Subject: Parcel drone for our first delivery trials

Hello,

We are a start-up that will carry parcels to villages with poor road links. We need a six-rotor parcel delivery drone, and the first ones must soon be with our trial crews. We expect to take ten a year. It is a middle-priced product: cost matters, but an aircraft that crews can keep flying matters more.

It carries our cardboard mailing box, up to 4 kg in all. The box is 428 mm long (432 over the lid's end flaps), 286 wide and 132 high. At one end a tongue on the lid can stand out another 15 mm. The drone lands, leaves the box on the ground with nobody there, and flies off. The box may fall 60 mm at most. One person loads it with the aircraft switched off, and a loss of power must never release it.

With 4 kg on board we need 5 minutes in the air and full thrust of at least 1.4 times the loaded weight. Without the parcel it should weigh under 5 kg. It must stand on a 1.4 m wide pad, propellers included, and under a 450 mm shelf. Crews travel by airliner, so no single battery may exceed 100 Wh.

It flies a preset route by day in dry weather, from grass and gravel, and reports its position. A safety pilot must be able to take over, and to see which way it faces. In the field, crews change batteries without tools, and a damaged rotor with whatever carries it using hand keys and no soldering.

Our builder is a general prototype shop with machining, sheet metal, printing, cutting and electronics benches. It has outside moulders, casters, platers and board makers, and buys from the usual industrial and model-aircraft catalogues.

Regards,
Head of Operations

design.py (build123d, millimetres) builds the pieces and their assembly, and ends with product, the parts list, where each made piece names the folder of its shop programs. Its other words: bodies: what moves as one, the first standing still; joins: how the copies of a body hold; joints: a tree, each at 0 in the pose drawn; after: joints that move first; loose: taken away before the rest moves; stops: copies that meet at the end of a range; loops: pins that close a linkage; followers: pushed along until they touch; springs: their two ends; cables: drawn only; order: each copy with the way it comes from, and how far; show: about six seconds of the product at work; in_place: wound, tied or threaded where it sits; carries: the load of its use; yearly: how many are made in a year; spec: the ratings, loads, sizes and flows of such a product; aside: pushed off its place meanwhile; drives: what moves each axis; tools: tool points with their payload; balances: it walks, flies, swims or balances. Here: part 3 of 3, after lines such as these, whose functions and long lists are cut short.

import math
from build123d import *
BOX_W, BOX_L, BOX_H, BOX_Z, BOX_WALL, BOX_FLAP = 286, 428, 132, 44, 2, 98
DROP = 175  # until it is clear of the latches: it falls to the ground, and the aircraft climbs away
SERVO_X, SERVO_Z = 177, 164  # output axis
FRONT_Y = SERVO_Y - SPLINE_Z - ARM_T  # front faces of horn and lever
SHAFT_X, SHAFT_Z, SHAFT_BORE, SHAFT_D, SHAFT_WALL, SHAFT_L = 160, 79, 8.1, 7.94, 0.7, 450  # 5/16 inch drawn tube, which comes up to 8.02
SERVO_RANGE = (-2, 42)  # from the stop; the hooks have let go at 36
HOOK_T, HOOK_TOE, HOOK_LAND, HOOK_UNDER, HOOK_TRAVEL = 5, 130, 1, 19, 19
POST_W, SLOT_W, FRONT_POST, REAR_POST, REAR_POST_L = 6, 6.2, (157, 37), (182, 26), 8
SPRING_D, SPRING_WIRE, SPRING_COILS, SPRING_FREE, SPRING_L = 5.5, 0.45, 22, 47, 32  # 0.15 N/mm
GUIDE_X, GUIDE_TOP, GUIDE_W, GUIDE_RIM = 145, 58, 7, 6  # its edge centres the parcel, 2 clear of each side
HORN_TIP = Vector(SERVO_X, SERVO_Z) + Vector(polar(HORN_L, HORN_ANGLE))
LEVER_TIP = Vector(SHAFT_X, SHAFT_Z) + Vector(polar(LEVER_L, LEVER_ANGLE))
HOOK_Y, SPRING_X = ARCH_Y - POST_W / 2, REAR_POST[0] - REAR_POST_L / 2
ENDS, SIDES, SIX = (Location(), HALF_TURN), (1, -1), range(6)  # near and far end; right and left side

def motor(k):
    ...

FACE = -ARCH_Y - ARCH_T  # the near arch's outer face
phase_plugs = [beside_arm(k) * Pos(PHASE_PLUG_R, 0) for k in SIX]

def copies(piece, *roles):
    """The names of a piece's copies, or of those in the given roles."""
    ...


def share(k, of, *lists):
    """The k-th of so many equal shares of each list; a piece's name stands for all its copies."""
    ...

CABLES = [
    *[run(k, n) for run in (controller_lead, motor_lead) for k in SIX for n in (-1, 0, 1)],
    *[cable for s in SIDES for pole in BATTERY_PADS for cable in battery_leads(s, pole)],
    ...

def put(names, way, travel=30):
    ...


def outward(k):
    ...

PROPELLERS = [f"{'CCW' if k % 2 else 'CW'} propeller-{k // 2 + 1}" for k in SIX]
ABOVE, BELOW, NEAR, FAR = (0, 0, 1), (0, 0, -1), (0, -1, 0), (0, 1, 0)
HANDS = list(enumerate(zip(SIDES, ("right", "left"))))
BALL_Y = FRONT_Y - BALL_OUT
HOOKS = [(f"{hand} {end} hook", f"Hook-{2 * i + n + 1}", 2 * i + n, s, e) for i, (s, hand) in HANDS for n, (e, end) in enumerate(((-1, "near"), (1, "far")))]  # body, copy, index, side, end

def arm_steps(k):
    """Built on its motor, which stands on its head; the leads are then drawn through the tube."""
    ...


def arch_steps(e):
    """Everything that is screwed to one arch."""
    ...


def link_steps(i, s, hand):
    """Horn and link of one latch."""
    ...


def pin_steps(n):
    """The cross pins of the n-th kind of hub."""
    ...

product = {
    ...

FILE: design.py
    "joints": [
        *[{"name": f"rotor {k + 1}", "type": "hinge", "on": "frame", "moves": f"rotor {k + 1}", "at": list(motor(k).position), "axis": ABOVE if k % 2 else BELOW} for k in SIX],
        *[joint for i, (s, hand) in HANDS for joint in (
            {"name": f"{hand} servo", "type": "hinge", "on": "frame", "moves": f"{hand} horn", "at": [s * SERVO_X, s * FRONT_Y, SERVO_Z], "axis": [0, -s, 0], "range": SERVO_RANGE},
            {"name": f"{hand} link", "type": "hinge", "on": f"{hand} horn", "moves": f"{hand} link", "at": [s * HORN_TIP.X, s * BALL_Y, HORN_TIP.Y], "axis": [0, -s, 0]},  # a ball at each end, which works as a hinge
            {"name": f"{hand} latch", "type": "hinge", "on": "frame", "moves": f"{hand} latch", "at": [s * SHAFT_X, s * FACE, SHAFT_Z], "axis": [0, -s, 0]})],
        *[{"name": body, "type": "slide", "on": "frame", "moves": body, "at": [s * FRONT_POST[0], e * HOOK_Y, FRONT_POST[1]], "axis": [s, 0, 0], "range": [0, HOOK_TRAVEL]} for body, _, _, s, e in HOOKS],
        {"name": "drop", "type": "slide", "on": "frame", "moves": "parcel", "at": [0, 0, BOX_Z], "axis": BELOW, "range": [0, DROP], "loose": True,
         "after": {"right servo": SERVO_RANGE[1], "left servo": SERVO_RANGE[1]}},
    ],
    "loops": [{"between": [f"{hand} link", f"{hand} latch"], "at": [s * LEVER_TIP.X, s * BALL_Y, LEVER_TIP.Y], "axis": [0, 1, 0]} for i, (s, hand) in HANDS],
    "stops": [*[{"joint": body, "at": at, "between": [hook, f"Hook post-{n + 1}"]} for body, hook, n, *_ in HOOKS for at in (0, HOOK_TRAVEL)],
              *[{"joint": f"{hand} servo", "at": SERVO_RANGE[0], "between": [f"Crank-{2 * i + 1}", f"Corner block-{i + 1}"]} for i, (s, hand) in HANDS]],
    "followers": [{"joint": body, "between": [hook, f"Crank-{n + 1}"], "toward": -1} for body, hook, n, *_ in HOOKS],
    # The springs only close the hooks, with 2.2 N shut and 4.8 N open; the parcel's weight goes through the posts into the legs. It snaps in with a push of about 20 N.
    "springs": [{"copy": f"Latch spring-{n + 1}", "from": ["frame", [s * SPRING_X, e * HOOK_Y, REAR_POST[1]]], "to": [body, [s * (SPRING_X - SPRING_L), e * HOOK_Y, REAR_POST[1]]]} for body, _, n, s, e in HOOKS],
    # Rotors: direct drive at 0.021 N m an ampere, 17 A for good and 24 A for a minute. Hovering with 4 kg asks 0.31 N m; 7200 rpm gives each propeller 22 N, in all 1.6 times that weight, and 2.1 times that with 2 kg.
    # Servos: drawing the hooks from under 4 kg asks 0.55 N m, holding them open 0.22, and shut, loaded or empty, nothing.
    "drives": [
        *[{"joint": f"rotor {k + 1}", "by": share(k, 6, "Motor base", "Motor bell"), "rated": 0.35, "peak": 0.5, "speed": 43200} for k in SIX],
        *[{"joint": f"{hand} servo", "by": share(i, 2, "Servo case", "Servo output"), "rated": 0.7, "peak": 2, "speed": 375} for i, (s, hand) in HANDS],
    ],
    "tools": [{"on": "Parcel-1", "at": [0, 0, BOX_Z + BOX_H / 2], "payload_kg": 4}],
    "balances": True,
    "cables": CABLES,
    "order": [
        {"put": ["Lower hub plate-1"]},
        put(copies("Key pin", "root"), ABOVE),
        put(copies("Clamp foot", "root"), ABOVE), put(copies("Screw M3x8", "root") + copies("Tray post"), BELOW),
        put(copies("Clamp foot", "rail"), BELOW), put(copies("Screw M3x8", "rail"), ABOVE),
        # The clamps' screws are started before the arms go in, and tightened when each has met its pin.
        put(copies("Clamp half", "root"), ABOVE),
        {"group": "upper deck", "steps": [{"put": ["Upper hub plate-1"]}, put("Spacer", ABOVE), put(copies("Screw M3x8", "spacer"), BELOW)]},
        put("@upper deck", ABOVE), put(copies("Screw M3x22", "root"), ABOVE),
        *[step for k in SIX for step in ({"group": f"arm {k + 1}", "steps": arm_steps(k)}, put(f"@arm {k + 1}", outward(k), 120))],
        {"put": copies("Sleeve"), "in_place": "wound"},
        {"put": copies("Cable tie"), "in_place": "tied"},
        put(copies("Clamp half", "gps"), ABOVE), put("GPS plate-1", ABOVE), put(copies("Clamp foot", "gps"), BELOW), put(copies("Screw M3x22", "gps"), ABOVE),
        *[step for i in (0, 1) for step in ({"group": f"rail {i + 1}", "steps": [{"put": [f"Rail-{i + 1}"]}, put(f"Rail plug-{i + 1}", NEAR), put(f"Rail plug-{i + 3}", FAR)]}, put(f"@rail {i + 1}", BELOW, 45))],
        put(copies("Clamp half", "rail"), BELOW), put(copies("Screw M3x22", "rail"), BELOW),
        put("GPS cover-1", ABOVE), put(["GPS board-1", "GPS patch-1"], ABOVE), put("GPS screw", ABOVE), put(copies("Lock nut", "cover"), BELOW),
        # The power board comes from the bench with its short leads and their plugs soldered on.
        put("Power board-1", ABOVE), put("Battery plug", ABOVE), {"put": copies("Plug tie"), "in_place": "tied"},
        *[put(copy, at.x_axis.direction, 60) for piece in ("Phase plug", "Phase socket") for copy, at in zip(copies(piece), phase_plugs)],
        put("Damper", ABOVE), put("Flight board-1", ABOVE), put("Standoff", ABOVE), put("Navigation board-1", ABOVE), put(copies("Screw M3x6", "stack"), ABOVE),
        put("Battery tray", BELOW), put(copies("Screw M3x6", "tray"), BELOW), put("Battery pad", BELOW),
        {"group": "far arch", "steps": [*arch_steps(1), put(["Receiver-1", "Regulator-1"], FAR), {"put": ["Grommet-1"], "in_place": "wound"}]},
        {"group": "cradle", "steps": [
            *arch_steps(0),
            put(["Radio case-1", "Radio aerial-1"], NEAR), put("Radio screw", NEAR), put("Radio nut", FAR), {"put": copies("Arch tie"), "in_place": "tied"},
            put("Latch shaft", NEAR, SHAFT_L), *[put(crank, FAR, SHAFT_L) for crank in copies("Crank")], *pin_steps(2),
            put("@far arch", FAR, 130),
            *[step for i, (s, hand) in HANDS for step in (put(share(i, 2, "Side plate"), (s, 0, 0)), put(share(i, 2, copies("Screw M3x8", "side")), (s, 0, 0)))],
            put(["Lever-1", "Collar-2"], NEAR, 80), put(["Lever-2", "Collar-1"], FAR, 80), *pin_steps(1),
            put(copies("Finger")[::2], NEAR), put(copies("Finger")[1::2], FAR), *pin_steps(0),
            *[step for i, (s, hand) in HANDS for step in link_steps(i, s, hand)]]},
        put("@cradle", BELOW, 60),
        put(share(0, 2, "Rail boss"), NEAR), put(share(0, 2, "Boss screw"), NEAR), put(share(1, 2, "Rail boss"), FAR), put(share(1, 2, "Boss screw"), FAR),
        *[put(share(i, 2, "Battery"), (s, 0, 0), 60) for i, (s, hand) in HANDS],
        {"put": copies("Battery strap"), "in_place": "wound"},
        *[put(share(i, 2, "Battery socket"), (s, 0, 0), 12) for i, (s, hand) in HANDS],
        put(PROPELLERS, ABOVE), put("Prop washer", ABOVE), put("Prop nut", ABOVE),
        {**put("Parcel-1", BELOW, DROP), "aside": {hook: [s * (GUIDE_X - HOOK_TOE), 0, 0] for _, hook, _, s, _ in HOOKS}},
    ],
    "show": [
        {"move": {f"rotor {k + 1}": 1440 for k in SIX}, "seconds": 2.5, "steady": True},
        {"move": {"right servo": SERVO_RANGE[1], "left servo": SERVO_RANGE[1]}, "seconds": 1},
        {"move": {"drop": DROP}, "seconds": 0.8},
        {"move": {f"rotor {k + 1}": 2880 for k in SIX}, "seconds": 2, "steady": True},
    ],
    "carries": [{"on": copies("Hook"), "newtons": 40}],
    "spec": {"grams": 4330, "volts": 22.2, "watts": 1350},  # without parcel; these pieces weigh 4.15 kg and their leads 0.18 more. The power is that of hovering with 4 kg.
}
